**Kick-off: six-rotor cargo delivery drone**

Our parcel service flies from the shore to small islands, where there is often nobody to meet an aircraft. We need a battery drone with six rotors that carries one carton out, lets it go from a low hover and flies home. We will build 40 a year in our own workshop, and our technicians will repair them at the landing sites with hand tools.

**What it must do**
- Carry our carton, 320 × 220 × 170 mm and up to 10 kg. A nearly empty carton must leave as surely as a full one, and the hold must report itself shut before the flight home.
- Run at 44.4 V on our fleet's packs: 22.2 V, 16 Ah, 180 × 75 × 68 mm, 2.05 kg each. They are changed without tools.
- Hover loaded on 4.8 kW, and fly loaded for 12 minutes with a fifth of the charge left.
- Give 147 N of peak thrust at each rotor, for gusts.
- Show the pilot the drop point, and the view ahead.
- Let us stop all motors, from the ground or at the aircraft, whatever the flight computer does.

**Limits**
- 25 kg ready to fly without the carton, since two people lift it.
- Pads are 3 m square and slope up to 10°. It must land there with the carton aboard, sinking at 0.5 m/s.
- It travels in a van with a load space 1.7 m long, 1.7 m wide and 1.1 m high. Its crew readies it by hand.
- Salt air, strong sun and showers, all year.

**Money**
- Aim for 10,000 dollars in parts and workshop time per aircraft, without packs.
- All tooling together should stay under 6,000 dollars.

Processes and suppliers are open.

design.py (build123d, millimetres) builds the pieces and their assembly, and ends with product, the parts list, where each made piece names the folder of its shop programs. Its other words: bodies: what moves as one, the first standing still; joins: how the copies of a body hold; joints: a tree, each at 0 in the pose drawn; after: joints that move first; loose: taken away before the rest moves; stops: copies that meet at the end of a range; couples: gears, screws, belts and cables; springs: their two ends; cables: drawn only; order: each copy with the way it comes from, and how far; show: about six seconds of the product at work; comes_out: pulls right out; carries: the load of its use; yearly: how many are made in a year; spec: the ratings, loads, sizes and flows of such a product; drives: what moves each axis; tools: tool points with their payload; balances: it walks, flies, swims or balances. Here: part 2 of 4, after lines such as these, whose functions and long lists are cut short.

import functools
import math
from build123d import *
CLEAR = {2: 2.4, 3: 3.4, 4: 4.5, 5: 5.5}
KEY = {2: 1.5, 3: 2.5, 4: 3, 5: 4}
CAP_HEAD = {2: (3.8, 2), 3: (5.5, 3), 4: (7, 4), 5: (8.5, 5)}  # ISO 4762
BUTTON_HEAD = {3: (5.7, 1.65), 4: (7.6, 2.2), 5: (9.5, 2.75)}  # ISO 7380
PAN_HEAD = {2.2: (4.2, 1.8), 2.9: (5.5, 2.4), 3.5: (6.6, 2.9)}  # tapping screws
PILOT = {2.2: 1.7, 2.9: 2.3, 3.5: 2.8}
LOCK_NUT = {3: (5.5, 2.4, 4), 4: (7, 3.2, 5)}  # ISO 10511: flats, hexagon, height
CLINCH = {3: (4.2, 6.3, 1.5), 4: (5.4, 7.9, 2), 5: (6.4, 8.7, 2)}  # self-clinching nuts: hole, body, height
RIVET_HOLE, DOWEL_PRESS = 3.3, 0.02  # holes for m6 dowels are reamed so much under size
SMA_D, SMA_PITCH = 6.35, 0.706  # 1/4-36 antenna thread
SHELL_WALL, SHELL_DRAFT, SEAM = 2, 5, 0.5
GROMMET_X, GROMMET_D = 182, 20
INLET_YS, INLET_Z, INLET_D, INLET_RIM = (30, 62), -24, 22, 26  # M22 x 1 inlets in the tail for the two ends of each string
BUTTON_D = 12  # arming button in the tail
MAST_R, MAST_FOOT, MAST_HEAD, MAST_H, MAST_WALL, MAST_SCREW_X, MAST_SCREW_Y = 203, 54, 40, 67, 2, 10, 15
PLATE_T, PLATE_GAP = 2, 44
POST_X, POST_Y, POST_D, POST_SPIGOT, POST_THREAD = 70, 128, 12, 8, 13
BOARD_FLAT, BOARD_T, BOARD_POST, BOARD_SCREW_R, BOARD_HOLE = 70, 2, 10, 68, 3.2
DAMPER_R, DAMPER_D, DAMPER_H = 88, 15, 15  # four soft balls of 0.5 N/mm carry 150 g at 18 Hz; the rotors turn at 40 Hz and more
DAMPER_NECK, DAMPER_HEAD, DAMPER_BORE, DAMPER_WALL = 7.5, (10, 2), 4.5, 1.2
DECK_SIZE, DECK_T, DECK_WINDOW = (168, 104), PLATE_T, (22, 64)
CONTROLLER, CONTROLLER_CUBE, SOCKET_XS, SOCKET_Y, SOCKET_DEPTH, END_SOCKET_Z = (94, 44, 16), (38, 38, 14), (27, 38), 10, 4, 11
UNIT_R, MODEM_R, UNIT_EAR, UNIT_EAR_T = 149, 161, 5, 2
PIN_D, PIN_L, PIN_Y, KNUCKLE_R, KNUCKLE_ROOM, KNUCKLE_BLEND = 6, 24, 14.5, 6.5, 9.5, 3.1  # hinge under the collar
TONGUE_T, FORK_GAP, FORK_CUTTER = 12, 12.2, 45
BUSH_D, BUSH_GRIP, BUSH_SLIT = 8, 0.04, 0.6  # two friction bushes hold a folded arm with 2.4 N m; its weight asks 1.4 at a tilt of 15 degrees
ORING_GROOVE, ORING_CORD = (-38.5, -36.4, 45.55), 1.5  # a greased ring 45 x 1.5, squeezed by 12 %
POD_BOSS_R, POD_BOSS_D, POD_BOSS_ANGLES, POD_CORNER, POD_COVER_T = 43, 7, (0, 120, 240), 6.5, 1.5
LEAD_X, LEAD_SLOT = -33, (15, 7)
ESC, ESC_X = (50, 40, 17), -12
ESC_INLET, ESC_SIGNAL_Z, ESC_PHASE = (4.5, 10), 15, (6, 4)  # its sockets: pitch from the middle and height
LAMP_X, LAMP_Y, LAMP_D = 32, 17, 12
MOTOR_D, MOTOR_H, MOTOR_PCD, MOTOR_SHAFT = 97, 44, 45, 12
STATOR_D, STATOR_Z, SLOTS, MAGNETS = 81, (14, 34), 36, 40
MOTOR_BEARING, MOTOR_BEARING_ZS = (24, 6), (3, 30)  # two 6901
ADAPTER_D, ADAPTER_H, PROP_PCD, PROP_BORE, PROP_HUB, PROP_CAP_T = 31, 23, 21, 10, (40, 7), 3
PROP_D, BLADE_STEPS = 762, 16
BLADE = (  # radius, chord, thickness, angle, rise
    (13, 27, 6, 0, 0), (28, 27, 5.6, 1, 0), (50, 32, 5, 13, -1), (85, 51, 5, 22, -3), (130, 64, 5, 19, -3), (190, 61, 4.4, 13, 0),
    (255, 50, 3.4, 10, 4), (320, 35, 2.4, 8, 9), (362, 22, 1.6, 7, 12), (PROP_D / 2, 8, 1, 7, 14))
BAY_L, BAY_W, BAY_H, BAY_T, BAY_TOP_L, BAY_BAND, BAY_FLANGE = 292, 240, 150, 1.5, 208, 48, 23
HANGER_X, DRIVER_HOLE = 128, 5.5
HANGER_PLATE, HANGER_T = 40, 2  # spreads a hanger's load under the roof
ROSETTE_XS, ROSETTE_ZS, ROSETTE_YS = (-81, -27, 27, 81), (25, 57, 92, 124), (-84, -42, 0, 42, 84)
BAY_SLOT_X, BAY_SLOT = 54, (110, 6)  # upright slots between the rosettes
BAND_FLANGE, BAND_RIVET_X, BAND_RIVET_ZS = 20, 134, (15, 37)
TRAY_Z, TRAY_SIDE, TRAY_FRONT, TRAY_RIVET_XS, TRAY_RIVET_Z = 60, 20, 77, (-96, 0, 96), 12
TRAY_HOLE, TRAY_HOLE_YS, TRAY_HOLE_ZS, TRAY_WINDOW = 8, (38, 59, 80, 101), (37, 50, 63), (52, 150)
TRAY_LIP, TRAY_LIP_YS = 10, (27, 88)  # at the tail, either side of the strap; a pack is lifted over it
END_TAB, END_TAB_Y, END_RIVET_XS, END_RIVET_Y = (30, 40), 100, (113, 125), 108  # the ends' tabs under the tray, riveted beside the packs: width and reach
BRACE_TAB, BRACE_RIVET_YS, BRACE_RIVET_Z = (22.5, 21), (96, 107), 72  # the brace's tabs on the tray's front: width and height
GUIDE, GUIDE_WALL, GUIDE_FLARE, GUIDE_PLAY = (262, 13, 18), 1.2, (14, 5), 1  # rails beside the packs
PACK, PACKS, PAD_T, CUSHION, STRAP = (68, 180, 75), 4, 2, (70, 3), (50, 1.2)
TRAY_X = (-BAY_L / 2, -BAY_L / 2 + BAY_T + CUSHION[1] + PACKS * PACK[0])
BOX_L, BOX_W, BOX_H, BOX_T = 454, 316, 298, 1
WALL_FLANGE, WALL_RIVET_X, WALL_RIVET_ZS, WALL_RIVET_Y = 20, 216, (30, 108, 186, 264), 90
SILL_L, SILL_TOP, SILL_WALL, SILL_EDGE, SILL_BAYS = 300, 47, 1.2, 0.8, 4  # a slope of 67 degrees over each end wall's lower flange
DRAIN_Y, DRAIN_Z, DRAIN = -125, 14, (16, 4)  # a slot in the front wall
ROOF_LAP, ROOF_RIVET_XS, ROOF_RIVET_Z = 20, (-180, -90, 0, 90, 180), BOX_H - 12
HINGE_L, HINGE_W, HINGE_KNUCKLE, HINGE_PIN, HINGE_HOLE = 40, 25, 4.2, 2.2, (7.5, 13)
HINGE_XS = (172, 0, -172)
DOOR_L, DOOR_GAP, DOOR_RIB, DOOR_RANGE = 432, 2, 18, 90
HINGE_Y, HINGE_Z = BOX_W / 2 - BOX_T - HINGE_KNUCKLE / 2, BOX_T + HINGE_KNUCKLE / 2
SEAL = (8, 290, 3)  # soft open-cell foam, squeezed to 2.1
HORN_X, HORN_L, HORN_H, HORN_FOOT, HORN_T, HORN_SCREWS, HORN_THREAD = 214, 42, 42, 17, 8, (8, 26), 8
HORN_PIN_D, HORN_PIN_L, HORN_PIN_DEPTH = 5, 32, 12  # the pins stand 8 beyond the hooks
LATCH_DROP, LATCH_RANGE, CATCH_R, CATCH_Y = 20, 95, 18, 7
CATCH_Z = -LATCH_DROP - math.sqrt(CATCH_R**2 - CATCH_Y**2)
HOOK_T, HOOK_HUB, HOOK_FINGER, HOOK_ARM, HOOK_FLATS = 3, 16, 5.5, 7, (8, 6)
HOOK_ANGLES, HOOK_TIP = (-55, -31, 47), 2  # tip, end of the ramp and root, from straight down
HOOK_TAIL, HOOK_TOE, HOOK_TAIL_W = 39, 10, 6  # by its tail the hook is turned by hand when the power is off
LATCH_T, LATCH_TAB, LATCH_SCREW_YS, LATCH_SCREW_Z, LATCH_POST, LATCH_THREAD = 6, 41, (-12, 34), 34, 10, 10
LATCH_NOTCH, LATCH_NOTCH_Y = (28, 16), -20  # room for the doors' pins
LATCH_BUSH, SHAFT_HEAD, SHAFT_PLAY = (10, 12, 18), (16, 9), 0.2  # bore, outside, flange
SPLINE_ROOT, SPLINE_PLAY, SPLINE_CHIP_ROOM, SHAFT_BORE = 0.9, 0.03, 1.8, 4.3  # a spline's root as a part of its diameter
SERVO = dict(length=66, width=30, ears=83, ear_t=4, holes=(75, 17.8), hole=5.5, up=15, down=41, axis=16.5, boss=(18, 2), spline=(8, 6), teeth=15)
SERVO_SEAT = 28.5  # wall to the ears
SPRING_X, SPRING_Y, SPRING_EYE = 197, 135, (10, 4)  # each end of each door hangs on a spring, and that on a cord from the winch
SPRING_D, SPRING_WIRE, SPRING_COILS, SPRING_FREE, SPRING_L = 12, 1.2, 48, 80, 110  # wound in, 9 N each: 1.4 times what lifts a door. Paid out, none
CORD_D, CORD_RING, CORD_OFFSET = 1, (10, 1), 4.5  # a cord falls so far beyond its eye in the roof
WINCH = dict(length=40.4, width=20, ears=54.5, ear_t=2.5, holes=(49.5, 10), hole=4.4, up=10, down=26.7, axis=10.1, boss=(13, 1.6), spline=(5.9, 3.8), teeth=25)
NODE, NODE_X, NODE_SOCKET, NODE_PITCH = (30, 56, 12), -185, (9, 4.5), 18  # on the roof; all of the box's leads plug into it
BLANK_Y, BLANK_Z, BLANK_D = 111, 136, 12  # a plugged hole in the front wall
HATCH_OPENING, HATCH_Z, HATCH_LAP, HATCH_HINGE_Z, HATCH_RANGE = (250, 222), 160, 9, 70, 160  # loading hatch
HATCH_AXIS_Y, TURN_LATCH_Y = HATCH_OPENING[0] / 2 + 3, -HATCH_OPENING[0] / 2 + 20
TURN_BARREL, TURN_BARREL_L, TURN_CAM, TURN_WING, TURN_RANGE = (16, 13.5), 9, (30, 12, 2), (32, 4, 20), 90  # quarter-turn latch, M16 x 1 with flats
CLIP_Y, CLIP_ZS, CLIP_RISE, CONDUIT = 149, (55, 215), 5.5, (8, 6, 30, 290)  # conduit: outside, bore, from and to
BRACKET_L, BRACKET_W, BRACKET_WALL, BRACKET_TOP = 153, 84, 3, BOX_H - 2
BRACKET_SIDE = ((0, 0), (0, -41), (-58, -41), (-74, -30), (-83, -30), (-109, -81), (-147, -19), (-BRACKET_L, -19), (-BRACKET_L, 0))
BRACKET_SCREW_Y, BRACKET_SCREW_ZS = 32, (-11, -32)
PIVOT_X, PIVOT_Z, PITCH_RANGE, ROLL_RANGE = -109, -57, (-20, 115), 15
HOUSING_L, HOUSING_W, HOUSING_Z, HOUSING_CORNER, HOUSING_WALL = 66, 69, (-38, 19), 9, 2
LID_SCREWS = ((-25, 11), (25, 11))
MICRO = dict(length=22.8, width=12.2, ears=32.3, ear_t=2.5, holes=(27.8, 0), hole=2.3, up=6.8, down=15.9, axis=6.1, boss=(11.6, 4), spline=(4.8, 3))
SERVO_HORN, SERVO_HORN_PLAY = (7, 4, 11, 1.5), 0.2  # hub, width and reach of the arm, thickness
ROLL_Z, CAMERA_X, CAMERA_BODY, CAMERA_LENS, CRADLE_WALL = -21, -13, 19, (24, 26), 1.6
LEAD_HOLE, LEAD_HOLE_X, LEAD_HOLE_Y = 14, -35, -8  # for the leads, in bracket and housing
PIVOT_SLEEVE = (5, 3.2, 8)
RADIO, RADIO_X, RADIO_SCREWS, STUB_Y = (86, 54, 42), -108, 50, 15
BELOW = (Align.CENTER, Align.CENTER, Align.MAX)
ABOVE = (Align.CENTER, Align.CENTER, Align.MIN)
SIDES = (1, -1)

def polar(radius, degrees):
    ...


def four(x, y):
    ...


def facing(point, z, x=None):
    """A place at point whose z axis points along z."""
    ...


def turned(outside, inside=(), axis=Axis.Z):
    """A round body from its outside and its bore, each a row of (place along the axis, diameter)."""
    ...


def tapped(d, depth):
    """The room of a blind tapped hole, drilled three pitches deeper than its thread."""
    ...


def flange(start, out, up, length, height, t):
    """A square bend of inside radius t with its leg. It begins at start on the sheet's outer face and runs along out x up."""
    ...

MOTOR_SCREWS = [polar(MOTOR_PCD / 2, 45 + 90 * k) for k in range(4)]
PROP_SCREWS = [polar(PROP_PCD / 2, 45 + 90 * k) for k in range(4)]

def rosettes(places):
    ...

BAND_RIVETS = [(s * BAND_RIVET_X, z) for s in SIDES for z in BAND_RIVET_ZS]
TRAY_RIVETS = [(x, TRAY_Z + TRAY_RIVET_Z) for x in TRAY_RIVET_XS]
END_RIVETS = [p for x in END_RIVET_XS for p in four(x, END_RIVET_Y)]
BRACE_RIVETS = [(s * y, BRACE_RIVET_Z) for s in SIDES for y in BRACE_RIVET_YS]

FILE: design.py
def make_bay_side():
    """Its outer face lies on y = 0, and both flanges point outward, to +y."""
    t, reach, screw_y = BAY_T, BAY_FLANGE + BAY_T, POST_Y - BAY_W / 2
    holes = rosettes([(x, z) for x in ROSETTE_XS for z in ROSETTE_ZS])
    with BuildPart() as side:
        with BuildSketch(Plane.XZ) as web:
            with Locations((0, 2 * t)):
                Rectangle(BAY_L, BAY_BAND - 2 * t, align=(Align.CENTER, Align.MIN))
                Rectangle(BAY_TOP_L, BAY_H - 4 * t, align=(Align.CENTER, Align.MIN))
            fillet(web.vertices().filter_by(lambda v: abs(v.Y - BAY_BAND) < 0.01), 5)
            add(holes, mode=Mode.SUBTRACT)
            with Locations([(s * BAY_SLOT_X, BAY_H / 2) for s in SIDES]):
                SlotOverall(*BAY_SLOT, rotation=90, mode=Mode.SUBTRACT)
            with Locations(BAND_RIVETS + TRAY_RIVETS):
                Circle(RIVET_HOLE / 2, mode=Mode.SUBTRACT)
        extrude(amount=t)
        add(flange((0, -t, 2 * t), (0, 0, -1), (0, 1, 0), BAY_L, reach, t))
        add(flange((0, -t, BAY_H - 2 * t), (0, 0, 1), (0, 1, 0), BAY_TOP_L, reach, t))
        with Locations([(s * POST_X, screw_y, BAY_H) for s in SIDES]):
            Hole(CLEAR[5] / 2, 2 * t)
        with Locations([(s * HANGER_X, screw_y, 0) for s in SIDES]):
            Hole(CLINCH[5][0] / 2, 2 * t)
        with Locations([(s * POST_X, screw_y, 0) for s in SIDES]):  # lets the driver reach the screws above
            Hole(DRIVER_HOLE / 2, 2 * t)
    return side.part


def make_bay_end():
    """Its outer face lies on x = 0. Riveted to the sides and under the tray, it braces the lower half of the bay."""
    t, half = BAY_T, BAY_W / 2 - BAY_T
    height, middle = BAY_BAND - 3 * t, (BAY_BAND + 3 * t) / 2
    holes = rosettes([(y, ROSETTE_ZS[0]) for y in ROSETTE_YS])
    with BuildPart() as end:
        with BuildSketch(Plane.YZ):
            with Locations((0, middle)):
                Rectangle(2 * half - 4 * t, height)
            with Locations([(s * END_TAB_Y, BAY_BAND) for s in SIDES]):
                Rectangle(END_TAB[0], TRAY_Z - 2 * t - BAY_BAND, align=(Align.CENTER, Align.MIN))
            add(holes, mode=Mode.SUBTRACT)
        extrude(amount=t)
        for s in SIDES:
            add(flange((0, s * (half - 2 * t), middle), (0, s, 0), (1, 0, 0), height, BAND_FLANGE, t))
            add(flange((0, s * END_TAB_Y, TRAY_Z - 2 * t), (0, 0, 1), (1, 0, 0), *END_TAB, t))
        with Locations([(BAY_L / 2 - x, y, TRAY_Z) for x, y in END_RIVETS if x > 0]):
            Hole(RIVET_HOLE / 2, 2 * t)
        with Locations([facing((BAY_L / 2 - BAND_RIVET_X, 0, z), (0, 1, 0)) for z in BAND_RIVET_ZS]):
            Hole(RIVET_HOLE / 2)
    return end.part


def make_bay_brace():
    """It lies under the sides' upper flanges, on the front posts' screws, and ties the tray's front to them: the upper half of the bay can't sway."""
    t, (wide, high), top = BAY_T, BRACE_TAB, BAY_H - BAY_T
    front, edge, rear, end = TRAY_X[0] + t, BAY_W / 2 - 5 * t, -BAY_TOP_L / 2 - 2, 12 - POST_X
    inner, outer = BAY_W / 2 + 2, BAY_W / 2 + BAY_FLANGE
    half = [(front, edge), (rear - 10, outer), (end, outer), (end, inner), (rear, inner)]
    with BuildPart() as brace:
        with BuildSketch(Plane.XY.offset(top - t)) as plan:
            Polygon(*[(x, -y) for x, y in half], *half[::-1], align=None)
            fillet(plan.vertices().filter_by(lambda v: v.X > front + 1), 2)
            with Locations([(-POST_X, s * POST_Y) for s in SIDES]):
                Circle(CLEAR[5] / 2, mode=Mode.SUBTRACT)
        extrude(amount=t)
        for s in SIDES:
            add(flange((front, s * (edge - wide / 2), top), (-1, 0, 0), (0, 0, -1), wide, high, t))
        with Locations([facing((TRAY_X[0], y, TRAY_Z + z), (1, 0, 0)) for y, z in BRACE_RIVETS]):
            Hole(RIVET_HOLE / 2, 2 * t)
    return brace.part


PACK_XS = [TRAY_X[1] - (PACKS - k - 0.5) * PACK[0] for k in range(PACKS)]
TRAY_WINDOWS = [(x + PACK[0] / 2, 0) for x in PACK_XS[:-1]]


def make_battery_tray():
    t, half, (front, rear) = BAY_T, BAY_W / 2 - BAY_T, TRAY_X
    with BuildPart() as tray:
        with BuildSketch():
            with Locations((front + 2 * t, 0)):
                Rectangle(rear - front - 2 * t, 2 * half - 4 * t, align=(Align.MIN, Align.CENTER))
            with Locations(TRAY_WINDOWS):
                RectangleRounded(*TRAY_WINDOW, 10, mode=Mode.SUBTRACT)
            with Locations(END_RIVETS):
                Circle(RIVET_HOLE / 2, mode=Mode.SUBTRACT)
        extrude(amount=t)
        add(flange((front + 2 * t, 0, 0), (-1, 0, 0), (0, 0, 1), 2 * half - 8 * t, TRAY_FRONT, t))
        for s in SIDES:
            add(flange(((front + 4 * t + rear) / 2, s * (half - 2 * t), 0), (0, s, 0), (0, 0, 1), rear - front - 4 * t, TRAY_SIDE, t))
            add(flange((rear, s * sum(TRAY_LIP_YS) / 2, 0), (1, 0, 0), (0, 0, 1), TRAY_LIP_YS[1] - TRAY_LIP_YS[0], TRAY_LIP, t))
        with Locations([facing((front, y, z), (1, 0, 0)) for y, z in BRACE_RIVETS]):
            Hole(RIVET_HOLE / 2, 2 * t)
        with Locations([facing((front, s * y, z), (1, 0, 0)) for s in SIDES for y in TRAY_HOLE_YS for z in TRAY_HOLE_ZS]):
            Hole(TRAY_HOLE / 2, 2 * t)
        with Locations([facing((x, 0, TRAY_RIVET_Z), (0, 1, 0)) for x in TRAY_RIVET_XS]):
            Hole(RIVET_HOLE / 2)
    return tray.part


def make_tray_pad():
    """A slippery liner, on which the packs slide."""
    with BuildPart() as pad:
        with BuildSketch():
            with Locations((sum(PACK_XS) / PACKS, 0)):
                RectangleRounded(PACKS * PACK[0] - 4, PACK[1], 5)
            with Locations(TRAY_WINDOWS):
                RectangleRounded(*TRAY_WINDOW, 10, mode=Mode.SUBTRACT)
        extrude(amount=PAD_T)
    return pad.part


def make_pack_cushion():
    """It lies between the first pack and the tray's front."""
    with BuildPart() as cushion:
        with BuildSketch():
            RectangleRounded(PACK[1], CUSHION[0], 5)
        extrude(amount=CUSHION[1])
    return cushion.part


def make_pack_guide():
    """A ribbed rail that keeps the packs off the rivets and the leads. Its face lies on y = 0, and its ends are flared."""
    (length, wide, high), (run, flare) = GUIDE, GUIDE_FLARE
    half = [(length / 2 - run, 0), (length / 2, flare), (length / 2, wide)]
    with BuildPart() as guide:
        with BuildSketch() as plan:
            Polygon(*half, *[(-x, y) for x, y in half[::-1]], align=None)
            fillet(plan.vertices(), 3)
        extrude(amount=high)
        with BuildSketch(Plane.XY.offset(GUIDE_WALL)):
            offset(plan.sketch, -GUIDE_WALL)
            with GridLocations(length / 6, 0, 5, 1):
                Rectangle(GUIDE_WALL, 2 * wide, mode=Mode.SUBTRACT)
        extrude(amount=high, mode=Mode.SUBTRACT)
    return guide.part


# ---------------------------------------------------------------- parcel box

DOOR_HINGE_HOLES = [x + u * HINGE_HOLE[1] for x in HINGE_XS for u in SIDES]
HATCH_HINGE_HOLES = [HATCH_Z + s * HATCH_HINGE_Z + u * HINGE_HOLE[1] for s in SIDES for u in SIDES]
HORN_SCREW_XS = [s * (HORN_X - x) for s in SIDES for x in HORN_SCREWS]
BRACKET_SCREWS = [(s * BRACKET_SCREW_Y, BRACKET_TOP + z) for s in SIDES for z in BRACKET_SCREW_ZS]
CORD_ANGLES = [math.degrees(math.atan2(y, x)) for x, y in four(SPRING_X, SPRING_Y)]
CORD_EYES = [polar(math.hypot(SPRING_X, SPRING_Y) - CORD_OFFSET, a) for a in CORD_ANGLES]


def make_box_roof():
    """Its edges lap over the sides."""
    t = BOX_T
    with BuildPart() as roof:
        with Locations((0, 0, BOX_H)):
            Box(BOX_L, BOX_W - 2 * t, t, align=BELOW)
        for s in SIDES:
            add(flange((0, s * (BOX_W / 2 - t), BOX_H), (0, s, 0), (0, 0, -1), BOX_L, ROOF_LAP, t))
        with Locations(four(HANGER_X, POST_Y)):
            Hole(CLEAR[5] / 2)
        with Locations(CORD_EYES + servo_holes(WINCH)):
            Hole(CLEAR[4] / 2)
        with Locations((WINCH["axis"] - WINCH["length"] / 2, 0, BOX_H)):
            Box(WINCH["length"] + 0.6, WINCH["width"] + 0.6, t, align=BELOW, mode=Mode.SUBTRACT)
        with Locations(four(WALL_RIVET_X, WALL_RIVET_Y)):
            Hole(RIVET_HOLE / 2)
        with Locations([facing((x, 0, ROOF_RIVET_Z), (0, 1, 0)) for x in ROOF_RIVET_XS]):
            Hole(RIVET_HOLE / 2)
    return roof.part


def make_hanger_plate():
    with BuildPart() as plate:
        with BuildSketch():
            RectangleRounded(HANGER_PLATE, HANGER_PLATE, 10)
        extrude(amount=HANGER_T)
        Hole(CLEAR[5] / 2)
    return plate.part


def make_box_side():
    """x runs along the box, y up."""
    rivets = [(s * WALL_RIVET_X, z) for s in SIDES for z in WALL_RIVET_ZS] + [(x, HINGE_Z + HINGE_HOLE[0]) for x in DOOR_HINGE_HOLES] + [(x, ROOF_RIVET_Z) for x in ROOF_RIVET_XS]
    with BuildPart() as side:
        with Locations((0, HINGE_Z)):
            Box(BOX_L, BOX_H - 2 * BOX_T - HINGE_Z, BOX_T, align=(Align.CENTER, Align.MIN, Align.MIN))
        with Locations(rivets):
            Hole(RIVET_HOLE / 2)
    return side.part


def end_wall(holes):
    """Its outer face lies on x = 0 and its four flanges point into the box. Holes are (y, z, diameter)."""
    t, half, low, high = BOX_T, BOX_W / 2 - BOX_T, HINGE_Z, BOX_H - BOX_T
    middle, rivet_x = (low + high) / 2, BOX_L / 2 - WALL_RIVET_X
    with BuildPart() as wall:
        with BuildSketch(Plane.YZ):
            with Locations((0, middle)):
                Rectangle(2 * half - 4 * t, high - low - 4 * t)
            for y, z, d in holes:
                with Locations((y, z)):
                    Circle(d / 2, mode=Mode.SUBTRACT)
        extrude(amount=t)
        for s in SIDES:
            add(flange((0, s * (half - 2 * t), middle), (0, s, 0), (1, 0, 0), high - low - 8 * t, WALL_FLANGE, t))
            add(flange((0, 0, middle + s * ((high - low) / 2 - 2 * t)), (0, 0, s), (1, 0, 0), 2 * half - 8 * t, WALL_FLANGE, t))
        with Locations([facing((rivet_x, 0, z), (0, 1, 0)) for z in WALL_RIVET_ZS]):
            Hole(RIVET_HOLE / 2)
        with Locations([(rivet_x, s * WALL_RIVET_Y, high) for s in SIDES]):
            Hole(RIVET_HOLE / 2, 2 * t)
    return wall.part


def make_front_wall():
    latch = [(y, LATCH_SCREW_Z - LATCH_DROP, CLINCH[4][0]) for y in LATCH_SCREW_YS]
    with BuildPart() as wall:
        add(end_wall(latch + [(y, z, 4) for y, z in BRACKET_SCREWS] + [(BLANK_Y, BLANK_Z, BLANK_D)]))
        with BuildSketch(Plane.YZ):
            with Locations((DRAIN_Y, DRAIN_Z)):
                SlotOverall(*DRAIN)
        extrude(amount=BOX_T, mode=Mode.SUBTRACT)
    return wall.part


def make_rear_wall():
    latch = [(-y, LATCH_SCREW_Z - LATCH_DROP, CLINCH[4][0]) for y in LATCH_SCREW_YS]
    hinges = [(-HATCH_AXIS_Y - HINGE_HOLE[0], z, RIVET_HOLE) for z in HATCH_HINGE_HOLES]
    with BuildPart() as wall:
        add(end_wall(latch + hinges))
        with BuildSketch(Plane.YZ):
            with Locations((0, HATCH_Z)):
                RectangleRounded(*HATCH_OPENING, 8)
        extrude(amount=BOX_T, mode=Mode.SUBTRACT)
    return wall.part


def make_sill():
    """It lies in an end wall's lower corner and sheds the parcel onto the doors. Its back is hollow."""
    back, floor, toe = BOX_T, HINGE_Z + BOX_T, WALL_FLANGE
    with BuildPart() as sill:
        with BuildSketch(Plane.XZ):
            Polygon((back + 2, floor), (toe, floor), (toe, floor + SILL_EDGE), (back + SILL_EDGE, SILL_TOP), (back, SILL_TOP), (back, floor + 2), align=None)
        extrude(amount=SILL_L / 2, both=True)
        slope, pitch = (SILL_TOP - floor - SILL_EDGE) / (toe - back - SILL_EDGE), (SILL_L - SILL_WALL) / SILL_BAYS
        heel, inside = toe - 5, floor + SILL_EDGE - SILL_WALL * math.hypot(1, slope)
        with BuildSketch([Plane.XZ.offset((k - (SILL_BAYS - 1) / 2) * pitch) for k in range(SILL_BAYS)]):
            Polygon((back, floor), (heel, floor), (heel, inside + (toe - heel) * slope), (back, inside + (toe - back) * slope - 3), align=None)
        extrude(amount=(pitch - SILL_WALL) / 2, both=True, mode=Mode.SUBTRACT)
    return sill.part


def make_hatch():
    """x runs across the box, y up."""
    edge, cut_out = HATCH_AXIS_Y - HINGE_KNUCKLE / 2 - 0.4, flats(*(size + 0.2 for size in TURN_BARREL))
    with BuildPart() as hatch:
        with BuildSketch():
            with Locations((edge, HATCH_Z)):
                RectangleRounded(edge + HATCH_OPENING[0] / 2 + HATCH_LAP, HATCH_OPENING[1] + 2 * HATCH_LAP, 6, align=(Align.MAX, Align.CENTER))
            with Locations((TURN_LATCH_Y, HATCH_Z)):
                add(cut_out, mode=Mode.SUBTRACT)
        extrude(amount=BOX_T)
        with Locations([(HATCH_AXIS_Y - HINGE_HOLE[0], z) for z in HATCH_HINGE_HOLES]):
            Hole(RIVET_HOLE / 2)
    return hatch.part


def make_door():
    """The door on +y. A rib is folded down along its free edge."""
    t, start = BOX_T, DOOR_GAP / 2 + 2 * BOX_T
    with BuildPart() as door:
        with Locations((0, start, 0)):
            Box(DOOR_L, HINGE_Y - start, t, align=(Align.CENTER, Align.MIN, Align.MIN))
        add(flange((0, start, t), (0, -1, 0), (0, 0, -1), DOOR_L, DOOR_RIB, t))
        with Locations([(x, HINGE_Y - HINGE_HOLE[0]) for x in DOOR_HINGE_HOLES]):
            Hole(RIVET_HOLE / 2)
        with Locations([(x, CATCH_Y) for x in HORN_SCREW_XS]):
            Hole(CLEAR[3] / 2)
        with Locations([(s * SPRING_X, SPRING_Y) for s in SIDES]):
            Hole(CLEAR[4] / 2)
    return door.part


def make_door_seal():
    with BuildPart() as seal:
        with BuildSketch():
            RectangleRounded(*SEAL[:2], 1)
        extrude(amount=SEAL[2])
    return seal.part


def make_door_horn():
    """x points out of the box's end, and the door lies on y = 0."""
    with BuildPart() as horn:
        with BuildSketch() as outline:
            Polygon((0, 0), (-HORN_L, 0), (-HORN_L, -4), (-HORN_FOOT, -HORN_H), (0, -HORN_H), align=None)
            fillet(outline.vertices(), 1.5)
        extrude(amount=HORN_T / 2, both=True)
        thread = tapped(3, HORN_THREAD)
        with Locations([facing((-x, 0, 0), (0, 1, 0)) for x in HORN_SCREWS]):
            add(thread, mode=Mode.SUBTRACT)
        with Locations(facing((0, CATCH_Z, 0), (1, 0, 0))):
            Hole((HORN_PIN_D - DOWEL_PRESS) / 2, HORN_PIN_DEPTH)
    return horn.part


def flats(d, across):
    with BuildSketch() as section:
        Circle(d / 2)
        Rectangle(across, d, mode=Mode.INTERSECT)
    return section.sketch


def make_latch_hook():
    """The finger is an arc about the shaft, so the servo meets only the friction of the doors' pins. Its tip is a ramp."""
    inner, (tip, ramp, root) = CATCH_R + HORN_PIN_D / 2, [a - 90 for a in HOOK_ANGLES]
    outer, hole = inner + HOOK_FINGER, flats(*(size + 0.1 for size in HOOK_FLATS))
    with BuildPart() as hook:
        with BuildSketch() as outline:
            Circle(outer)
            Circle(inner, mode=Mode.SUBTRACT)
            Polygon((0, 0), polar(inner, ramp), polar(outer - HOOK_TIP, tip), polar(2 * outer, tip), polar(2 * outer, root), align=None, mode=Mode.INTERSECT)
            with Locations(Rot(0, 0, root)):
                Rectangle(outer + 1, HOOK_ARM, align=(Align.MIN, Align.CENTER))
            Circle(outer, mode=Mode.INTERSECT)
            Circle(HOOK_HUB / 2)
            fillet([v for v in outline.vertices() if math.hypot(v.X, v.Y) < inner + 0.01 and v.X > 0 > v.Y], 1.5)
            with Locations((0, -HOOK_TAIL)):
                Rectangle(HOOK_TAIL_W, HOOK_TAIL - outer + 2, align=(Align.CENTER, Align.MIN))
                SlotCenterPoint((-HOOK_TOE / 2, 0), (0, 0), HOOK_TAIL_W)
            add(hole, mode=Mode.SUBTRACT)
        extrude(amount=HOOK_T)
    return hook.part


SHAFT_SHOULDER = -1 - SHAFT_PLAY  # the hook's seat, just clear of the bush's flange
SHAFT_OUTSIDE = [(SHAFT_SHOULDER - HOOK_T + 0.2, HOOK_FLATS[0]), (SHAFT_SHOULDER, HOOK_FLATS[0]), (SHAFT_SHOULDER, LATCH_BUSH[0] - 0.04), (LATCH_T + SHAFT_PLAY, LATCH_BUSH[0] - 0.04),
                 (LATCH_T + SHAFT_PLAY, SHAFT_HEAD[0]), (LATCH_T + SHAFT_PLAY + SHAFT_HEAD[1], SHAFT_HEAD[0])]
SHAFT_SPLINE_Z = SERVO_SEAT + SERVO["ear_t"] - SERVO["up"] - SERVO["boss"][1] - SERVO["spline"][1]  # where the servo's spline ends
SHAFT_CORE = SPLINE_ROOT * SERVO["spline"][0]


def spline_corners(size, play=0):
    return [polar(size["spline"][0] / 2 * (SPLINE_ROOT if k % 2 else 1) + play, 180 * k / size["teeth"]) for k in range(2 * size["teeth"])]


def spline(size, play=0):
    """The serration of a servo's output, seen along its axis."""
    with BuildSketch() as section:
        Polygon(*spline_corners(size, play), align=None)
    return section.sketch


def make_hook_shaft():
    """z = 0 is the box's end face. The head is broached for the servo's spline, and one screw draws hook and shaft onto it."""
    with BuildPart() as shaft:
        add(turned(SHAFT_OUTSIDE))
        with Locations([(s * (HOOK_FLATS[1] + HOOK_FLATS[0]) / 2, 0, SHAFT_SHOULDER) for s in SIDES]):
            Box(HOOK_FLATS[0], HOOK_FLATS[0], HOOK_T, align=BELOW, mode=Mode.SUBTRACT)
        Hole(SHAFT_BORE / 2)
        with Locations((0, 0, SHAFT_SPLINE_Z - SPLINE_CHIP_ROOM)):
            Cylinder(SHAFT_CORE / 2, SHAFT_HEAD[1], align=ABOVE, mode=Mode.SUBTRACT)
        extrude(Pos(0, 0, SHAFT_SPLINE_Z) * spline(SERVO, SPLINE_PLAY), amount=SHAFT_HEAD[1], mode=Mode.SUBTRACT)
    return shaft.part


def servo_holes(size):
    middle = size["axis"] - size["length"] / 2
    return sorted({(middle + x / 2, y / 2) for x, y in four(*size["holes"])})


SERVO_MIDDLE = SERVO["axis"] - SERVO["length"] / 2


def make_front_latch_bracket():
    """Its back lies on the box's end face, with y up; two posts take the servo's ears."""
    gap = SERVO["length"] + 0.6
    with BuildPart() as bracket:
        with BuildSketch() as plate:
            with Locations((SERVO_MIDDLE, 0)):
                Rectangle(gap + 2 * LATCH_POST, SERVO["width"])
            with Locations((-sum(LATCH_SCREW_YS) / 2, 0)):
                Rectangle(LATCH_SCREW_YS[1] - LATCH_SCREW_YS[0] + 14, LATCH_TAB, align=(Align.CENTER, Align.MIN))
            fillet(plate.vertices().filter_by(lambda v: abs(v.X - SERVO_MIDDLE) > gap / 2 + LATCH_POST - 1), 2)
            fillet(plate.vertices().filter_by(lambda v: v.Y > LATCH_TAB - 1), 6)
            fillet(plate.vertices().filter_by(lambda v: abs(v.Y - SERVO["width"] / 2) < 0.01 and abs(v.X - SERVO_MIDDLE) < gap / 2 + 4), 4.1)
        extrude(amount=SERVO_SEAT)
        with Locations((SERVO_MIDDLE, 0, LATCH_T)):
            Box(gap, 4 * LATCH_TAB, SERVO_SEAT, align=ABOVE, mode=Mode.SUBTRACT)
        with Locations((0, SERVO["width"] / 2, LATCH_T)):
            Box(4 * gap, LATCH_TAB, SERVO_SEAT, align=(Align.CENTER, Align.MIN, Align.MIN), mode=Mode.SUBTRACT)
        with BuildSketch():
            with Locations((-gap / 2 + 3, 0)):
                SlotOverall(28, 16)
            with Locations((0, LATCH_NOTCH_Y)):
                RectangleRounded(*LATCH_NOTCH, 4.5)
        extrude(amount=LATCH_T, mode=Mode.SUBTRACT)
        Hole(LATCH_BUSH[1] / 2)
        with Locations([(-y, LATCH_SCREW_Z) for y in LATCH_SCREW_YS]):
            Hole(CLEAR[4] / 2)
        thread = tapped(5, LATCH_THREAD)
        with Locations([(*p, SERVO_SEAT) for p in servo_holes(SERVO)]):
            add(thread, mode=Mode.SUBTRACT)
    return bracket.part


def make_rear_latch_bracket():
    front = make_front_latch_bracket()
    with BuildPart() as bracket:
        add(front)
        mirror(about=Plane.YZ, mode=Mode.REPLACE)
    return bracket.part


SPRING_Z = BOX_T + SPRING_EYE[0] + 1


def make_door_spring():
    with BuildPart() as spring:
        Cylinder(SPRING_D / 2, SPRING_L, align=ABOVE)
        Hole(SPRING_D / 2 - SPRING_WIRE)
    return spring.part


# ---------------------------------------------------------------- camera

CHEEK_Y = BRACKET_W / 2 - BRACKET_WALL - 1
MICRO_TOP = MICRO["up"] + MICRO["boss"][1] + MICRO["spline"][1]
PITCH_SERVO = facing((0, CHEEK_Y + 2.5 - MICRO_TOP, 0), (0, 1, 0), (-1, 0, 0))
CRADLE_FACE = CAMERA_X + CAMERA_BODY / 2 + 0.2 + 6.5
ROLL_SERVO = facing((CRADLE_FACE + MICRO_TOP - 2.7, 0, ROLL_Z), (-1, 0, 0), (0, -1, 0))
LENS_WINDOW = (CAMERA_LENS[0] + 2, 38)


def horn_plan(grow=0):
    """A micro servo's horn; its arm lies over the case, along -x."""
    hub, width, reach, _ = SERVO_HORN
    with BuildSketch() as plan:
        Circle(hub / 2 + grow)
        SlotCenterPoint((-reach / 2, 0), (0, 0), width + 2 * grow)
    return plan.sketch


def horn_seat(servo):
    """The pocket that keys a piece to the horn of the servo at that place."""
    extrude(servo * Pos(0, 0, MICRO_TOP) * horn_plan(SERVO_HORN_PLAY), amount=-MICRO["spline"][1], mode=Mode.SUBTRACT)


def make_camera_bracket():
    """Its origin is the top of its back, on the box's front."""
    wall = BRACKET_WALL
    with BuildPart() as bracket:
        with BuildSketch(Plane.XZ) as side:
            Polygon(*BRACKET_SIDE, align=None)
            fillet(side.vertices().sort_by(Axis.Y)[0], 11)
            fillet(side.vertices().filter_by(lambda v: v.X < 1 - BRACKET_L and v.Y > -1), 8)
        extrude(amount=BRACKET_W / 2, both=True)
        with Locations((-wall, 0, -wall)):
            Box(BRACKET_L - 2 * wall - 2, 2 * CHEEK_Y, BRACKET_L, align=(Align.MAX, Align.CENTER, Align.MAX), mode=Mode.SUBTRACT)
        with Locations([facing((0, y, z - BRACKET_TOP), (-1, 0, 0)) for y, z in BRACKET_SCREWS]):
            Cylinder(4.5, 14, align=ABOVE)
            Hole(PILOT[3.5] / 2, 14)
        with Locations([(RADIO_X + s * RADIO_SCREWS / 2, 0, 0) for s in SIDES]):
            Hole(CLEAR[3] / 2, wall)
        with Locations((LEAD_HOLE_X, 0, 0)):  # the camera's leads
            Hole(LEAD_HOLE / 2, wall)
        with Locations(facing((PIVOT_X, -CHEEK_Y, PIVOT_Z), (0, 1, 0))):
            Hole((PIVOT_SLEEVE[0] + 0.3) / 2, 2 * wall)
        with Locations(facing((PIVOT_X, CHEEK_Y, PIVOT_Z), (0, 1, 0))):
            Hole(CLEAR[2] / 2, 2 * wall)
        horn_seat(Pos(PIVOT_X, 0, PIVOT_Z) * PITCH_SERVO)
    return bracket.part


def housing_side(inset):
    with BuildSketch(Plane.XZ) as side:
        with Locations((0, sum(HOUSING_Z) / 2)):
            RectangleRounded(HOUSING_L - 2 * inset, HOUSING_Z[1] - HOUSING_Z[0] - 2 * inset, HOUSING_CORNER - inset)
    return side.sketch


def make_camera_housing():
    """A tub, open toward -y, whose origin lies on the pitch axis."""
    wall, half = HOUSING_WALL, HOUSING_W / 2
    with BuildPart() as housing:
        extrude(housing_side(0).moved(Pos(0, half)), amount=HOUSING_W - wall, dir=(0, -1, 0))
        chamfer(housing.edges().group_by(Axis.Y)[-1], 1.5)
        extrude(housing_side(wall).moved(Pos(0, half - wall)), amount=HOUSING_W, dir=(0, -1, 0), mode=Mode.SUBTRACT)
        with Locations([facing((x, wall - half, z), (0, 1, 0)) for x, z in LID_SCREWS]):
            Cylinder(3, HOUSING_W - 1.5 * wall, align=ABOVE)
            Hole(PILOT[2.2] / 2, 8)
        with Locations([PITCH_SERVO * Pos(x, y, MICRO["ear_t"]) for x, y in servo_holes(MICRO)]):
            Box(4.6, 7, 4, align=ABOVE)
            Hole(PILOT[2.2] / 2, 6)
        with Locations(PITCH_SERVO * Pos(MICRO["axis"] - MICRO["length"] / 2, 0)):
            Box(MICRO["length"] + 0.6, MICRO["width"] + 0.6, HOUSING_W, align=ABOVE, mode=Mode.SUBTRACT)
        with Locations((HOUSING_L / 2 - 1, 0, ROLL_Z - MICRO["width"] / 2)):  # the roll servo's seat
            Box(11, 30, ROLL_Z - MICRO["width"] / 2 - HOUSING_Z[0] - 6, align=(Align.MAX, Align.CENTER, Align.MAX))
        with Locations((CAMERA_X, LENS_WINDOW[1] / 2, HOUSING_Z[0])):
            Box(LENS_WINDOW[0], HOUSING_W, 2 * wall + 2, align=(Align.CENTER, Align.MAX, Align.CENTER), mode=Mode.SUBTRACT)
        with Locations((0, LEAD_HOLE_Y, HOUSING_Z[1])):  # the leads
            Hole(LEAD_HOLE / 2, wall)
    return housing.part


def make_camera_lid():
    wall, half = HOUSING_WALL, HOUSING_W / 2
    with BuildPart() as lid:
        extrude(housing_side(0).moved(Pos(0, -half)), amount=wall, dir=(0, 1, 0))
        chamfer(lid.edges().group_by(Axis.Y)[0], 1)
        with Locations((CAMERA_X + 1.5, wall - half, HOUSING_Z[0])):  # closes the way by which the lens goes in
            Box(LENS_WINDOW[0] - 3.6, half - wall - LENS_WINDOW[1] / 2, wall, align=(Align.CENTER, Align.MIN, Align.MIN))
        with Locations(facing((0, -half, 0), (0, 1, 0))):
            Cylinder(5, 9, align=ABOVE)
            Hole(PILOT[2.9] / 2, 9)
        with Locations([facing((x, -half, z), (0, 1, 0)) for x, z in LID_SCREWS]):
            Hole(2.5 / 2, wall)
    return lid.part


def make_camera_cradle():
    """A sleeve round the camera, on the roll servo's horn; its origin lies on the roll axis."""
    room, reach = CAMERA_BODY + 0.4, CRADLE_FACE - CAMERA_X
    servo = Pos(-CAMERA_X, 0, -ROLL_Z) * ROLL_SERVO
    with BuildPart() as cradle:
        Box(room + 2 * CRADLE_WALL, room + 2 * CRADLE_WALL, 12)
        extrude(servo * Pos(0, 0, MICRO_TOP - 2.7) * horn_plan(CRADLE_WALL), amount=reach - room / 2)
        horn_seat(servo)
        Box(room, room, 12, mode=Mode.SUBTRACT)
        with Locations(facing((0, 0, 0), (1, 0, 0))):
            Hole(CLEAR[2] / 2)
            Hole(4.4 / 2, reach - 4.2)
    return cradle.part

# ---------------------------------------------------------------- standard parts


def screw(d, length, head, key, key_depth):
    """head: its (height, diameter) outline from the bearing face up."""
    with BuildPart() as body:
        add(turned([(-length, 0.76 * d), (0.12 * d - length, d), (0, d), *head]))
        with BuildSketch(Plane.XY.offset(head[-1][0] if head else 0)):
            RegularPolygon(key / 2, 6, major_radius=False)
        extrude(amount=-key_depth, mode=Mode.SUBTRACT)
    return body.part


@functools.cache
def make_cap_screw(d, length):
    across, high = CAP_HEAD[d]
    return screw(d, length, [(0, across), (0.9 * high, across), (high, 0.9 * across)], KEY[d], 0.55 * high)


@functools.cache
def make_button_screw(d, length):
    across, high = BUTTON_HEAD[d]
    return screw(d, length, [(0, across), (0.15 * high, across), (0.65 * high, 0.78 * across), (high, 0.48 * across)], KEY[d - 1] + 0.5 * (d == 3), 0.6 * high)


@functools.cache
def make_set_screw(d, length):
    return screw(d, length, [], d / 2, 0.4 * length)


@functools.cache
def make_tapping_screw(d, length):
    across, high = PAN_HEAD[d]
    with BuildPart() as body:
        add(turned([(-length, 0.2 * d), (0.8 * d - length, d), (0, d), (0, across), (0.55 * high, across), (high, 0.65 * across)]))
        with Locations(Pos(0, 0, high), Pos(0, 0, high) * Rot(0, 0, 90)):
            Box(0.55 * across, 0.12 * across, high, mode=Mode.SUBTRACT)
    return body.part


def hexagon_nut(d, across, high, collar=0):
    with BuildPart() as nut:
        with BuildSketch():
            RegularPolygon(across / 2, 6, major_radius=False)
        extrude(amount=high)
        if collar:
            Cylinder(0.46 * across, collar, align=ABOVE)
        Hole(d / 2)
    return nut.part


def make_lock_nut(d):
    return hexagon_nut(d, *LOCK_NUT[d])


def make_panel_nut():
    return hexagon_nut(BUTTON_D, 15, 3)


def make_antenna_nut():
    return hexagon_nut(SMA_D, 8, 2)


def make_turn_nut():
    return hexagon_nut(TURN_BARREL[0], 19, 3)


def make_board_post():
    return hexagon_nut(3, 5.5, BOARD_POST)


def make_clinch_nut(d):
    shank, body, high = CLINCH[d]
    return turned([(-0.9, shank), (0, shank), (0, body), (high, body)], [(-0.9, d), (high, d)])


WASHER_T = 0.8


def make_washer():
    return turned([(0, 9), (WASHER_T, 9)], [(0, 4.3), (WASHER_T, 4.3)])  # ISO 7089 M4


def make_blind_rivet(grip):
    return turned([(-grip - 3.2, 3.4), (-grip - 1.2, 4.6), (-grip, 4.4), (-grip, 3.2), (0, 3.2), (0, 6.7), (0.45, 6.7), (1.3, 2.6)])


def make_dowel(d, length):
    return turned([(0, d - 1), (0.5, d), (length - 0.5, d), (length, d - 1)])


def make_fold_bush():
    """A slit ring of waved spring steel, which grips the pin."""
    length, bore = TONGUE_T / 2, PIN_D - BUSH_GRIP
    with BuildPart() as bush:
        add(turned([(0, BUSH_D - 0.4), (0.6, BUSH_D), (length, BUSH_D)], [(0, bore), (length, bore)]))
        Box(BUSH_D, BUSH_SLIT, length, align=(Align.MIN, Align.CENTER, Align.MIN), mode=Mode.SUBTRACT)
    return bush.part


def make_latch_bush():
    bore, outside, rim = LATCH_BUSH
    return turned([(-LATCH_T, outside - 0.6), (0.8 - LATCH_T, outside), (0, outside), (0, rim), (1, rim)], [(-LATCH_T, bore + 0.04), (1, bore + 0.04)])


def make_pivot_sleeve():
    outside, bore, length = PIVOT_SLEEVE
    return turned([(0, outside), (length, outside)], [(0, bore), (length, bore)])


def make_o_ring():
    with BuildPart() as ring:
        Torus((ORING_GROOVE[2] + ORING_CORD) / 2, ORING_CORD / 2)
    return ring.part


def make_grommet():
    rim = GROMMET_D + 3
    return turned([(-SHELL_WALL - 2, rim - 1), (-SHELL_WALL, rim), (-SHELL_WALL, GROMMET_D), (0, GROMMET_D), (0, rim), (2, rim - 1)], [(-SHELL_WALL - 2, 15), (2, 15)])


def make_blanking_plug():
    return turned([(-BOX_T - 2, BLANK_D), (-BOX_T, BLANK_D + 2), (-BOX_T, BLANK_D), (0, BLANK_D), (0, BLANK_D + 4), (2, BLANK_D + 3), (4, BLANK_D - 4)])


def make_damper():
    """A hollow ball; its necks are buttoned into the plate and the deck. z = 0 is the plate's top face."""
    (head, rise), top = DAMPER_HEAD, DAMPER_H + DECK_T
    low, high = -PLATE_T - rise, top + rise
    with BuildPart() as damper:
        add(turned([(low, DAMPER_NECK - 1), (-PLATE_T, head), (-PLATE_T, DAMPER_NECK), (0, DAMPER_NECK), (0, head), (DAMPER_H, head),
                    (DAMPER_H, DAMPER_NECK), (top, DAMPER_NECK), (top, head), (high, DAMPER_NECK - 1)]))
        with Locations((0, 0, DAMPER_H / 2)):
            Sphere(DAMPER_D / 2, arc_size1=-60, arc_size2=60)
            Sphere(DAMPER_D / 2 - DAMPER_WALL, mode=Mode.SUBTRACT)
        Hole(DAMPER_BORE / 2)
    return damper.part


def make_cord_ring():
    """It stands upright on z = 0."""
    outside, wire = CORD_RING
    with BuildPart() as ring:
        with Locations((0, 0, outside / 2)):
            Torus((outside - wire) / 2, wire / 2, rotation=(0, 90, 0))
    return ring.part


def make_magnet():
    return turned([(0, 6), (3, 6)])


def make_spring_eye():
    outside, hole = SPRING_EYE
    with BuildPart() as eye:
        add(turned([(-8, 3), (-7.5, 4), (0, 4), (0, 8), (1.5, 8)]))
        with Locations((0, 0, outside / 2 + 1)):
            Cylinder(outside / 2, 2.5, rotation=(0, 90, 0))
            Cylinder(hole / 2, 2.5, rotation=(0, 90, 0), mode=Mode.SUBTRACT)
    return eye.part


def make_hinge_leaf(fixed, crank=0):
    """The pin runs along y; the leaf reaches out along x, with its back toward -z."""
    r, third, back = HINGE_KNUCKLE / 2, HINGE_L / 3, crank - HINGE_KNUCKLE / 2
    with BuildPart() as leaf:
        with Locations((r + 0.2, 0, back)):
            Box(HINGE_W / 2 - r - 0.2, HINGE_L, 1, align=(Align.MIN, Align.CENTER, Align.MIN))
        for y in (-third, third) if fixed else (0,):
            wide = third - 0.3 * (not fixed)
            with Locations((0, y, back)):
                Box(r + 0.2, wide, 1, align=(Align.MIN, Align.CENTER, Align.MIN))
            with Locations((0, y, 0)):
                Cylinder(r - 0.05, wide, rotation=(90, 0, 0))
        Cylinder(HINGE_PIN / 2 + 0.03 * (not fixed), HINGE_L, rotation=(90, 0, 0), mode=Mode.ADD if fixed else Mode.SUBTRACT)
        with Locations([(HINGE_HOLE[0], s * HINGE_HOLE[1]) for s in SIDES]):
            Hole(RIVET_HOLE / 2)
    return leaf.part


def make_cable_clip():
    with BuildPart() as clip:
        Box(11, 20, 1.2, align=ABOVE)
        Box(11, 9, CLIP_RISE + 3, align=ABOVE)
        with Locations((0, 0, CLIP_RISE)):
            Cylinder(CONDUIT[0] / 2, 20, rotation=(90, 0, 0), mode=Mode.SUBTRACT)
    return clip.part


def make_conduit():
    outside, bore, low, high = CONDUIT
    return turned([(low, outside), (high, outside)], [(low, bore), (high, bore)])


# ---------------------------------------------------------------- the motor, a bought unit

MOTOR_TUBE, MOTOR_RIM = 30, 5


def make_motor_base():
    seat, wide = MOTOR_BEARING
    low, high = MOTOR_BEARING_ZS
    with BuildPart() as base:
        add(turned([(0, MOTOR_D - 10), (MOTOR_RIM, MOTOR_D - 10), (MOTOR_RIM, MOTOR_D - 15), (2.5, MOTOR_D - 15), (2.5, 54), (8, 54), (8, MOTOR_TUBE + 3), (STATOR_Z[0], MOTOR_TUBE + 3), (STATOR_Z[0], MOTOR_TUBE), (high + wide, MOTOR_TUBE)],
                   [(0, seat), (low + wide, seat), (low + wide, seat - 3), (high, seat - 3), (high, seat), (high + wide, seat)]))
        with PolarLocations(-LEAD_X + 1, 6):
            Box(12, 20, 6, mode=Mode.SUBTRACT)
        with Locations(MOTOR_SCREWS):
            Hole(4 / 2, 8)
    return base.part


def make_motor_guard():
    """The vented ring round the foot of the bell."""
    with BuildPart() as guard:
        add(turned([(MOTOR_RIM, MOTOR_D - 1.5), (MOTOR_RIM + 1, MOTOR_D), (20, MOTOR_D)], [(MOTOR_RIM, MOTOR_D - 15), (MOTOR_RIM + 1, MOTOR_D - 15), (MOTOR_RIM + 1, MOTOR_D - 2.4), (20, MOTOR_D - 2.4)]))
        with Locations((0, 0, 10)):
            with PolarLocations(MOTOR_D / 2, 12):
                Box(6, 11, 3, mode=Mode.SUBTRACT)
    return guard.part


def make_motor_stator():
    with BuildPart() as core:
        with BuildSketch(Plane.XY.offset(STATOR_Z[0])):
            Circle(STATOR_D / 2)
            with PolarLocations(STATOR_D / 2, SLOTS, 180 / SLOTS):
                Rectangle(22, 3, mode=Mode.SUBTRACT)
            Circle(STATOR_D / 2 - 14, mode=Mode.SUBTRACT)
            Circle(MOTOR_TUBE / 2 + 2)
            with PolarLocations(STATOR_D / 4, 6):
                Rectangle(14, 3)
            Circle(MOTOR_TUBE / 2, mode=Mode.SUBTRACT)
        extrude(amount=STATOR_Z[1] - STATOR_Z[0])
    return core.part


def make_motor_winding():
    """Coils round the teeth, joined by their links underneath."""
    low, high = STATOR_Z
    inner, outer = STATOR_D / 2 - 10.5, STATOR_D / 2 - 1.5
    with BuildPart() as winding:
        add(turned([(low - 3, 2 * outer), (high + 2.5, 2 * outer)], [(low - 3, 2 * inner), (high + 2.5, 2 * inner)]))
        with BuildSketch(Plane.XY.offset(low)):
            Circle(outer + 1)
            with PolarLocations(STATOR_D / 2, SLOTS, 180 / SLOTS):
                Rectangle(22, 2.8, mode=Mode.SUBTRACT)
        extrude(amount=high - low, mode=Mode.SUBTRACT)
        with BuildSketch(Plane.XY.offset(high + 1)):
            with PolarLocations(STATOR_D / 2, SLOTS, 180 / SLOTS):
                Rectangle(24, 1)
        extrude(amount=2, mode=Mode.SUBTRACT)
    return winding.part


def make_motor_bearing():
    outside, wide = MOTOR_BEARING
    with BuildPart() as bearing:
        add(turned([(0, outside), (wide, outside)], [(0, MOTOR_SHAFT + 0.04), (wide, MOTOR_SHAFT + 0.04)]))
        for z in (0, wide - 0.4):  # the seals between the rings
            add(turned([(z, outside - 3), (z + 0.4, outside - 3)], [(z, MOTOR_SHAFT + 3.8), (z + 0.4, MOTOR_SHAFT + 3.8)]), mode=Mode.SUBTRACT)
    return bearing.part


def make_motor_shaft():
    low = MOTOR_BEARING_ZS[0] - 0.05
    return turned([(1, MOTOR_SHAFT + 3.5), (low, MOTOR_SHAFT + 3.5), (low, MOTOR_SHAFT), (MOTOR_H + 2.5, MOTOR_SHAFT), (MOTOR_H + 3, MOTOR_SHAFT - 1)])


def make_motor_magnets():
    bore = STATOR_D + 1
    with BuildPart() as magnets:
        with BuildSketch(Plane.XY.offset(STATOR_Z[0])):
            Circle(bore / 2 + 3)
            Circle(bore / 2, mode=Mode.SUBTRACT)
            with PolarLocations(bore / 2, MAGNETS):
                Rectangle(4.4, 1, mode=Mode.SUBTRACT)
        extrude(amount=STATOR_Z[1] - STATOR_Z[0])
    return magnets.part


def make_motor_band():
    return turned([(STATOR_Z[0] - 1, MOTOR_D - 4), (MOTOR_H - 8, MOTOR_D - 4)], [(STATOR_Z[0] - 1, STATOR_D + 7), (MOTOR_H - 8, STATOR_D + 7)])


def make_motor_bell():
    foot, seat = MOTOR_H - 8, MOTOR_BEARING_ZS[1] + MOTOR_BEARING[1] + 0.05
    with BuildPart() as bell:
        add(turned([(foot, MOTOR_D), (MOTOR_H - 2.5, MOTOR_D), (MOTOR_H, MOTOR_D - 14)],
                   [(foot, STATOR_D + 7), (MOTOR_H - 3.5, STATOR_D + 7), (MOTOR_H - 2, STATOR_D - 2), (MOTOR_H - 2, 32), (seat + 0.5, 30), (seat + 0.5, 15.5), (seat, 15.5), (seat, MOTOR_SHAFT), (MOTOR_H, MOTOR_SHAFT)]))
        with Locations((0, 0, MOTOR_H)):
            with PolarLocations(30, 6):
                Hole(9)
        with Locations(PROP_SCREWS):
            Hole(4 / 2)
    return bell.part


def blade_section(radius, chord, thick, angle, rise):
    """A cambered section; the leading edge lies toward +y."""
    camber = 0.04 * chord * min(angle / 13, 1)
    places = [(0.5 * chord * math.cos(a), math.sin(a)) for a in (k * math.pi / 6 for k in range(12))]
    points = [(u, v * thick / 2 * (0.9 + 0.6 * u / chord) + camber * (0.5 - (2 * u / chord) ** 2)) for u, v in places]
    place = Pos(radius, 0, PROP_HUB[1] / 2 + rise) * Rot(angle, 0, 0)
    return Wire([Edge.make_spline([(place * Pos(0, u, v)).position for u, v in points], periodic=True, parameters=list(range(13)))])


def blade_row(radius):
    inner, outer = next(pair for pair in zip(BLADE, BLADE[1:]) if radius <= pair[1][0])
    return [a + (b - a) * (radius - inner[0]) / (outer[0] - inner[0]) for a, b in zip(inner, outer)]


@functools.cache
def make_left_propeller():
    """30 x 11 inch, of one piece; it turns anticlockwise seen from above."""
    root, tip = BLADE[0][0], BLADE[-1][0]
    blade = Solid.make_loft([blade_section(*blade_row(root + (tip - root) * k / BLADE_STEPS)) for k in range(BLADE_STEPS + 1)])
    with BuildPart() as propeller:
        Cylinder(PROP_HUB[0] / 2, PROP_HUB[1], align=ABOVE)
        with PolarLocations(0, 2):
            add(blade)
        Hole(PROP_BORE / 2)
        with Locations(PROP_SCREWS):
            Hole(CLEAR[4] / 2)
    return propeller.part


def make_right_propeller():
    left = make_left_propeller()
    with BuildPart() as propeller:
        add(left)
        mirror(about=Plane.XZ, mode=Mode.REPLACE)
    return propeller.part


# ---------------------------------------------------------------- other bought units


def cased_unit(size, ears=True, fins=0):
    length, width, height = size
    with BuildPart() as unit:
        with BuildSketch():
            RectangleRounded(length, width, 2)
        extrude(amount=height)
        if ears:
            with BuildSketch():
                SlotCenterToCenter(width + 2 * UNIT_EAR, 8, rotation=90)
                with Locations([(0, s * (width / 2 + UNIT_EAR)) for s in SIDES]):
                    Circle(CLEAR[3] / 2, mode=Mode.SUBTRACT)
            extrude(amount=UNIT_EAR_T)
        if fins:
            with Locations((0, 0, height)):
                with GridLocations(0, (width - 6) / fins, 1, fins):
                    Box(length, 2.5, 5, mode=Mode.SUBTRACT)
    return unit.part


def make_flight_controller():
    with BuildPart() as controller:
        add(cased_unit(CONTROLLER))
        with Locations((0, 0, CONTROLLER[2])):
            Box(*CONTROLLER_CUBE, align=ABOVE)
        chamfer(controller.edges().group_by(Axis.Z)[-1], 2)
        with Locations([(*p, CONTROLLER[2]) for x in SOCKET_XS for p in four(x, SOCKET_Y)]):  # sockets
            Box(4.5, 13, 2 * SOCKET_DEPTH, mode=Mode.SUBTRACT)
        with Locations([(-CONTROLLER[0] / 2, s * SOCKET_Y, END_SOCKET_Z) for s in SIDES]):
            Box(2 * SOCKET_DEPTH, 13, 4.5, mode=Mode.SUBTRACT)
    return controller.part


ESC_PHASE_YS = (-ESC_PHASE[0], 0, ESC_PHASE[0])


def make_speed_controller():
    """Supply and signal plug in at its inner end, the motor's phases at its outer one."""
    with BuildPart() as controller:
        add(cased_unit(ESC, ears=False))
        with Locations([facing((-ESC[0] / 2, s * ESC_INLET[0], ESC_INLET[1]), (-1, 0, 0)) for s in SIDES] + [facing((ESC[0] / 2, y, ESC_PHASE[1]), (1, 0, 0)) for y in ESC_PHASE_YS]):
            Hole(5 / 2, SOCKET_DEPTH)
        with Locations((-ESC[0] / 2, 0, ESC_SIGNAL_Z)):
            Box(2 * SOCKET_DEPTH, 6, 2.6, mode=Mode.SUBTRACT)
    return controller.part


NODE_SOCKETS = {  # each one's z points out of it
    **{name: facing((NODE[0] / 2, k * NODE_PITCH, NODE[2] / 2), (1, 0, 0), (0, 1, 0)) for k, name in ((-1, "rear latch"), (0, "winch"), (1, "range finder"))},
    **{name: facing((s * NODE[0] / 5, NODE[1] / 2, NODE[2] / 2), (0, 1, 0), (1, 0, 0)) for s, name in zip(SIDES, ("door switches", "front latch"))},
    **{name: Pos(s * NODE[0] / 5, 0, NODE[2]) for s, name in zip(SIDES, ("supply", "bus"))},
    "hatch switch": facing((0, -NODE[1] / 2, NODE[2] / 2), (0, -1, 0), (1, 0, 0))}


def make_payload_node():
    with BuildPart() as node:
        add(cased_unit(NODE, ears=False))
        with Locations(list(NODE_SOCKETS.values())):
            Box(*NODE_SOCKET, 2 * SOCKET_DEPTH, mode=Mode.SUBTRACT)
    return node.part


def make_turn_barrel():
    """The quarter-turn latch's housing. z = 0 is the hatch's outer face."""
    with BuildPart() as barrel:
        extrude(flats(*TURN_BARREL), amount=-TURN_BARREL_L)
        add(turned([(0, TURN_BARREL[0] + 4), (2, TURN_BARREL[0] + 4), (3, TURN_BARREL[0] + 2)]))
        Hole(10.1 / 2)
    return barrel.part


TURN_SEAT = -TURN_BARREL_L - 0.1  # the cam's seat on the spindle


def make_turn_wing():
    length, thick, high = TURN_WING
    with BuildPart() as wing:
        add(turned([(TURN_SEAT, 10), (3.1, 10), (3.1, TURN_BARREL[0]), (6, TURN_BARREL[0])]))
        with BuildSketch(Plane.XZ):
            with Locations((0, 5)):
                RectangleRounded(length, high - 5, 5, align=(Align.CENTER, Align.MIN))
        extrude(amount=thick / 2, both=True)
        extrude(Pos(0, 0, TURN_SEAT) * flats(*HOOK_FLATS), amount=0.2 - TURN_CAM[2])
        with Locations((0, 0, TURN_SEAT - TURN_CAM[2])):
            Hole(4 / 2, 9)
    return wing.part


def make_turn_cam():
    """It is cranked round the nut, and its toe presses the wall against the hatch. The toe's edges are bevelled to lead in."""
    (reach, wide, t), wall, knee = TURN_CAM, -2 * BOX_T, TURN_BARREL[0] - 3
    with BuildPart() as cam:
        with BuildSketch(Plane.XZ):
            Polygon((wide / 2, TURN_SEAT), (-knee, TURN_SEAT), (-knee, wall), (-reach, wall), (-reach, wall - t), (-knee - t, wall - t), (-knee - t, TURN_SEAT - t), (wide / 2, TURN_SEAT - t), align=None)
        extrude(amount=wide / 2, both=True)
        chamfer(cam.edges().filter_by(Axis.X).group_by(Axis.Z)[-1], t / 2)
        extrude(Pos(0, 0, TURN_SEAT) * flats(*(size + 0.1 for size in HOOK_FLATS)), amount=-t, mode=Mode.SUBTRACT)
    return cam.part


def make_status_lamp():
    return turned([(-POD_COVER_T - 4, LAMP_D - 6), (-POD_COVER_T - 2.5, LAMP_D - 1.5), (-POD_COVER_T, LAMP_D), (0, LAMP_D), (0, LAMP_D + 4), (8, LAMP_D + 4)])


def make_position_antenna():
    return turned([(-9, BUTTON_D), (0, BUTTON_D), (0, 24), (14, 24), (18, 31), (88, 31), (90, 27)])


def make_compass():
    with BuildPart() as compass:
        with BuildSketch():
            RectangleRounded(MAST_HEAD + 3, MAST_HEAD + 3, 6)
        extrude(amount=13)
        chamfer(compass.edges().group_by(Axis.Z)[-1], 3)
    return compass.part


def make_whip(length, d):
    return turned([(-7, SMA_D), (0, SMA_D), (0, d), (0.4 * length, d), (length - 3, 0.55 * d), (length, 0.3 * d)])


def make_arming_button():
    return turned([(-20, BUTTON_D - 3), (-14, BUTTON_D - 3), (-14, BUTTON_D), (0, BUTTON_D), (0, BUTTON_D + 2), (1.5, BUTTON_D + 1), (1.5, BUTTON_D - 4), (2.5, BUTTON_D - 4)])


INLET_DEPTH, INLET_THREAD, INLET_FLANGE, PLUG_L, PLUG_NOSE = 18, 10, 2, 22, (18, 9)


def make_battery_inlet():
    nose, deep = PLUG_NOSE
    outside = [(-INLET_DEPTH, INLET_D - 2), (-INLET_THREAD, INLET_D - 2), (-INLET_THREAD, INLET_D), (0, INLET_D), (0, INLET_RIM), (INLET_FLANGE, INLET_RIM)]
    return turned(outside, [(-INLET_DEPTH, 0), (-deep, 0), (-deep, nose), (INLET_FLANGE, nose)])


def make_inlet_nut():
    with BuildPart() as nut:
        add(turned([(0, INLET_RIM), (5, INLET_RIM)], [(0, INLET_D), (5, INLET_D)]))
        with Locations((0, 0, 5)):
            Box(3, INLET_RIM, 3, mode=Mode.SUBTRACT)
    return nut.part


def make_battery_plug():
    nose, deep = PLUG_NOSE
    return turned([(0.5 - deep, nose), (INLET_FLANGE, nose), (INLET_FLANGE, INLET_D), (PLUG_L, INLET_D)])


def make_battery_pack():
    with BuildPart() as pack:
        Box(PACK[0] - 0.2, *PACK[1:], align=ABOVE)
        fillet(pack.edges().filter_by(Axis.Y), 4)
    return pack.part


def make_battery_strap():
    """One loop round the tray and all the packs. It is drawn tight at the open tail, and presses them against the tray's front."""
    (width, t), length, high = STRAP, TRAY_X[1] - TRAY_X[0], BAY_T + PAD_T + PACK[2]
    with BuildPart() as strap:
        with BuildSketch(Plane.XZ):
            with Locations((sum(TRAY_X) / 2, high / 2)):
                RectangleRounded(length + 2 * t, high + 2 * t, t)
                Rectangle(length, high, mode=Mode.SUBTRACT)
        extrude(amount=width / 2, both=True)
    return strap.part
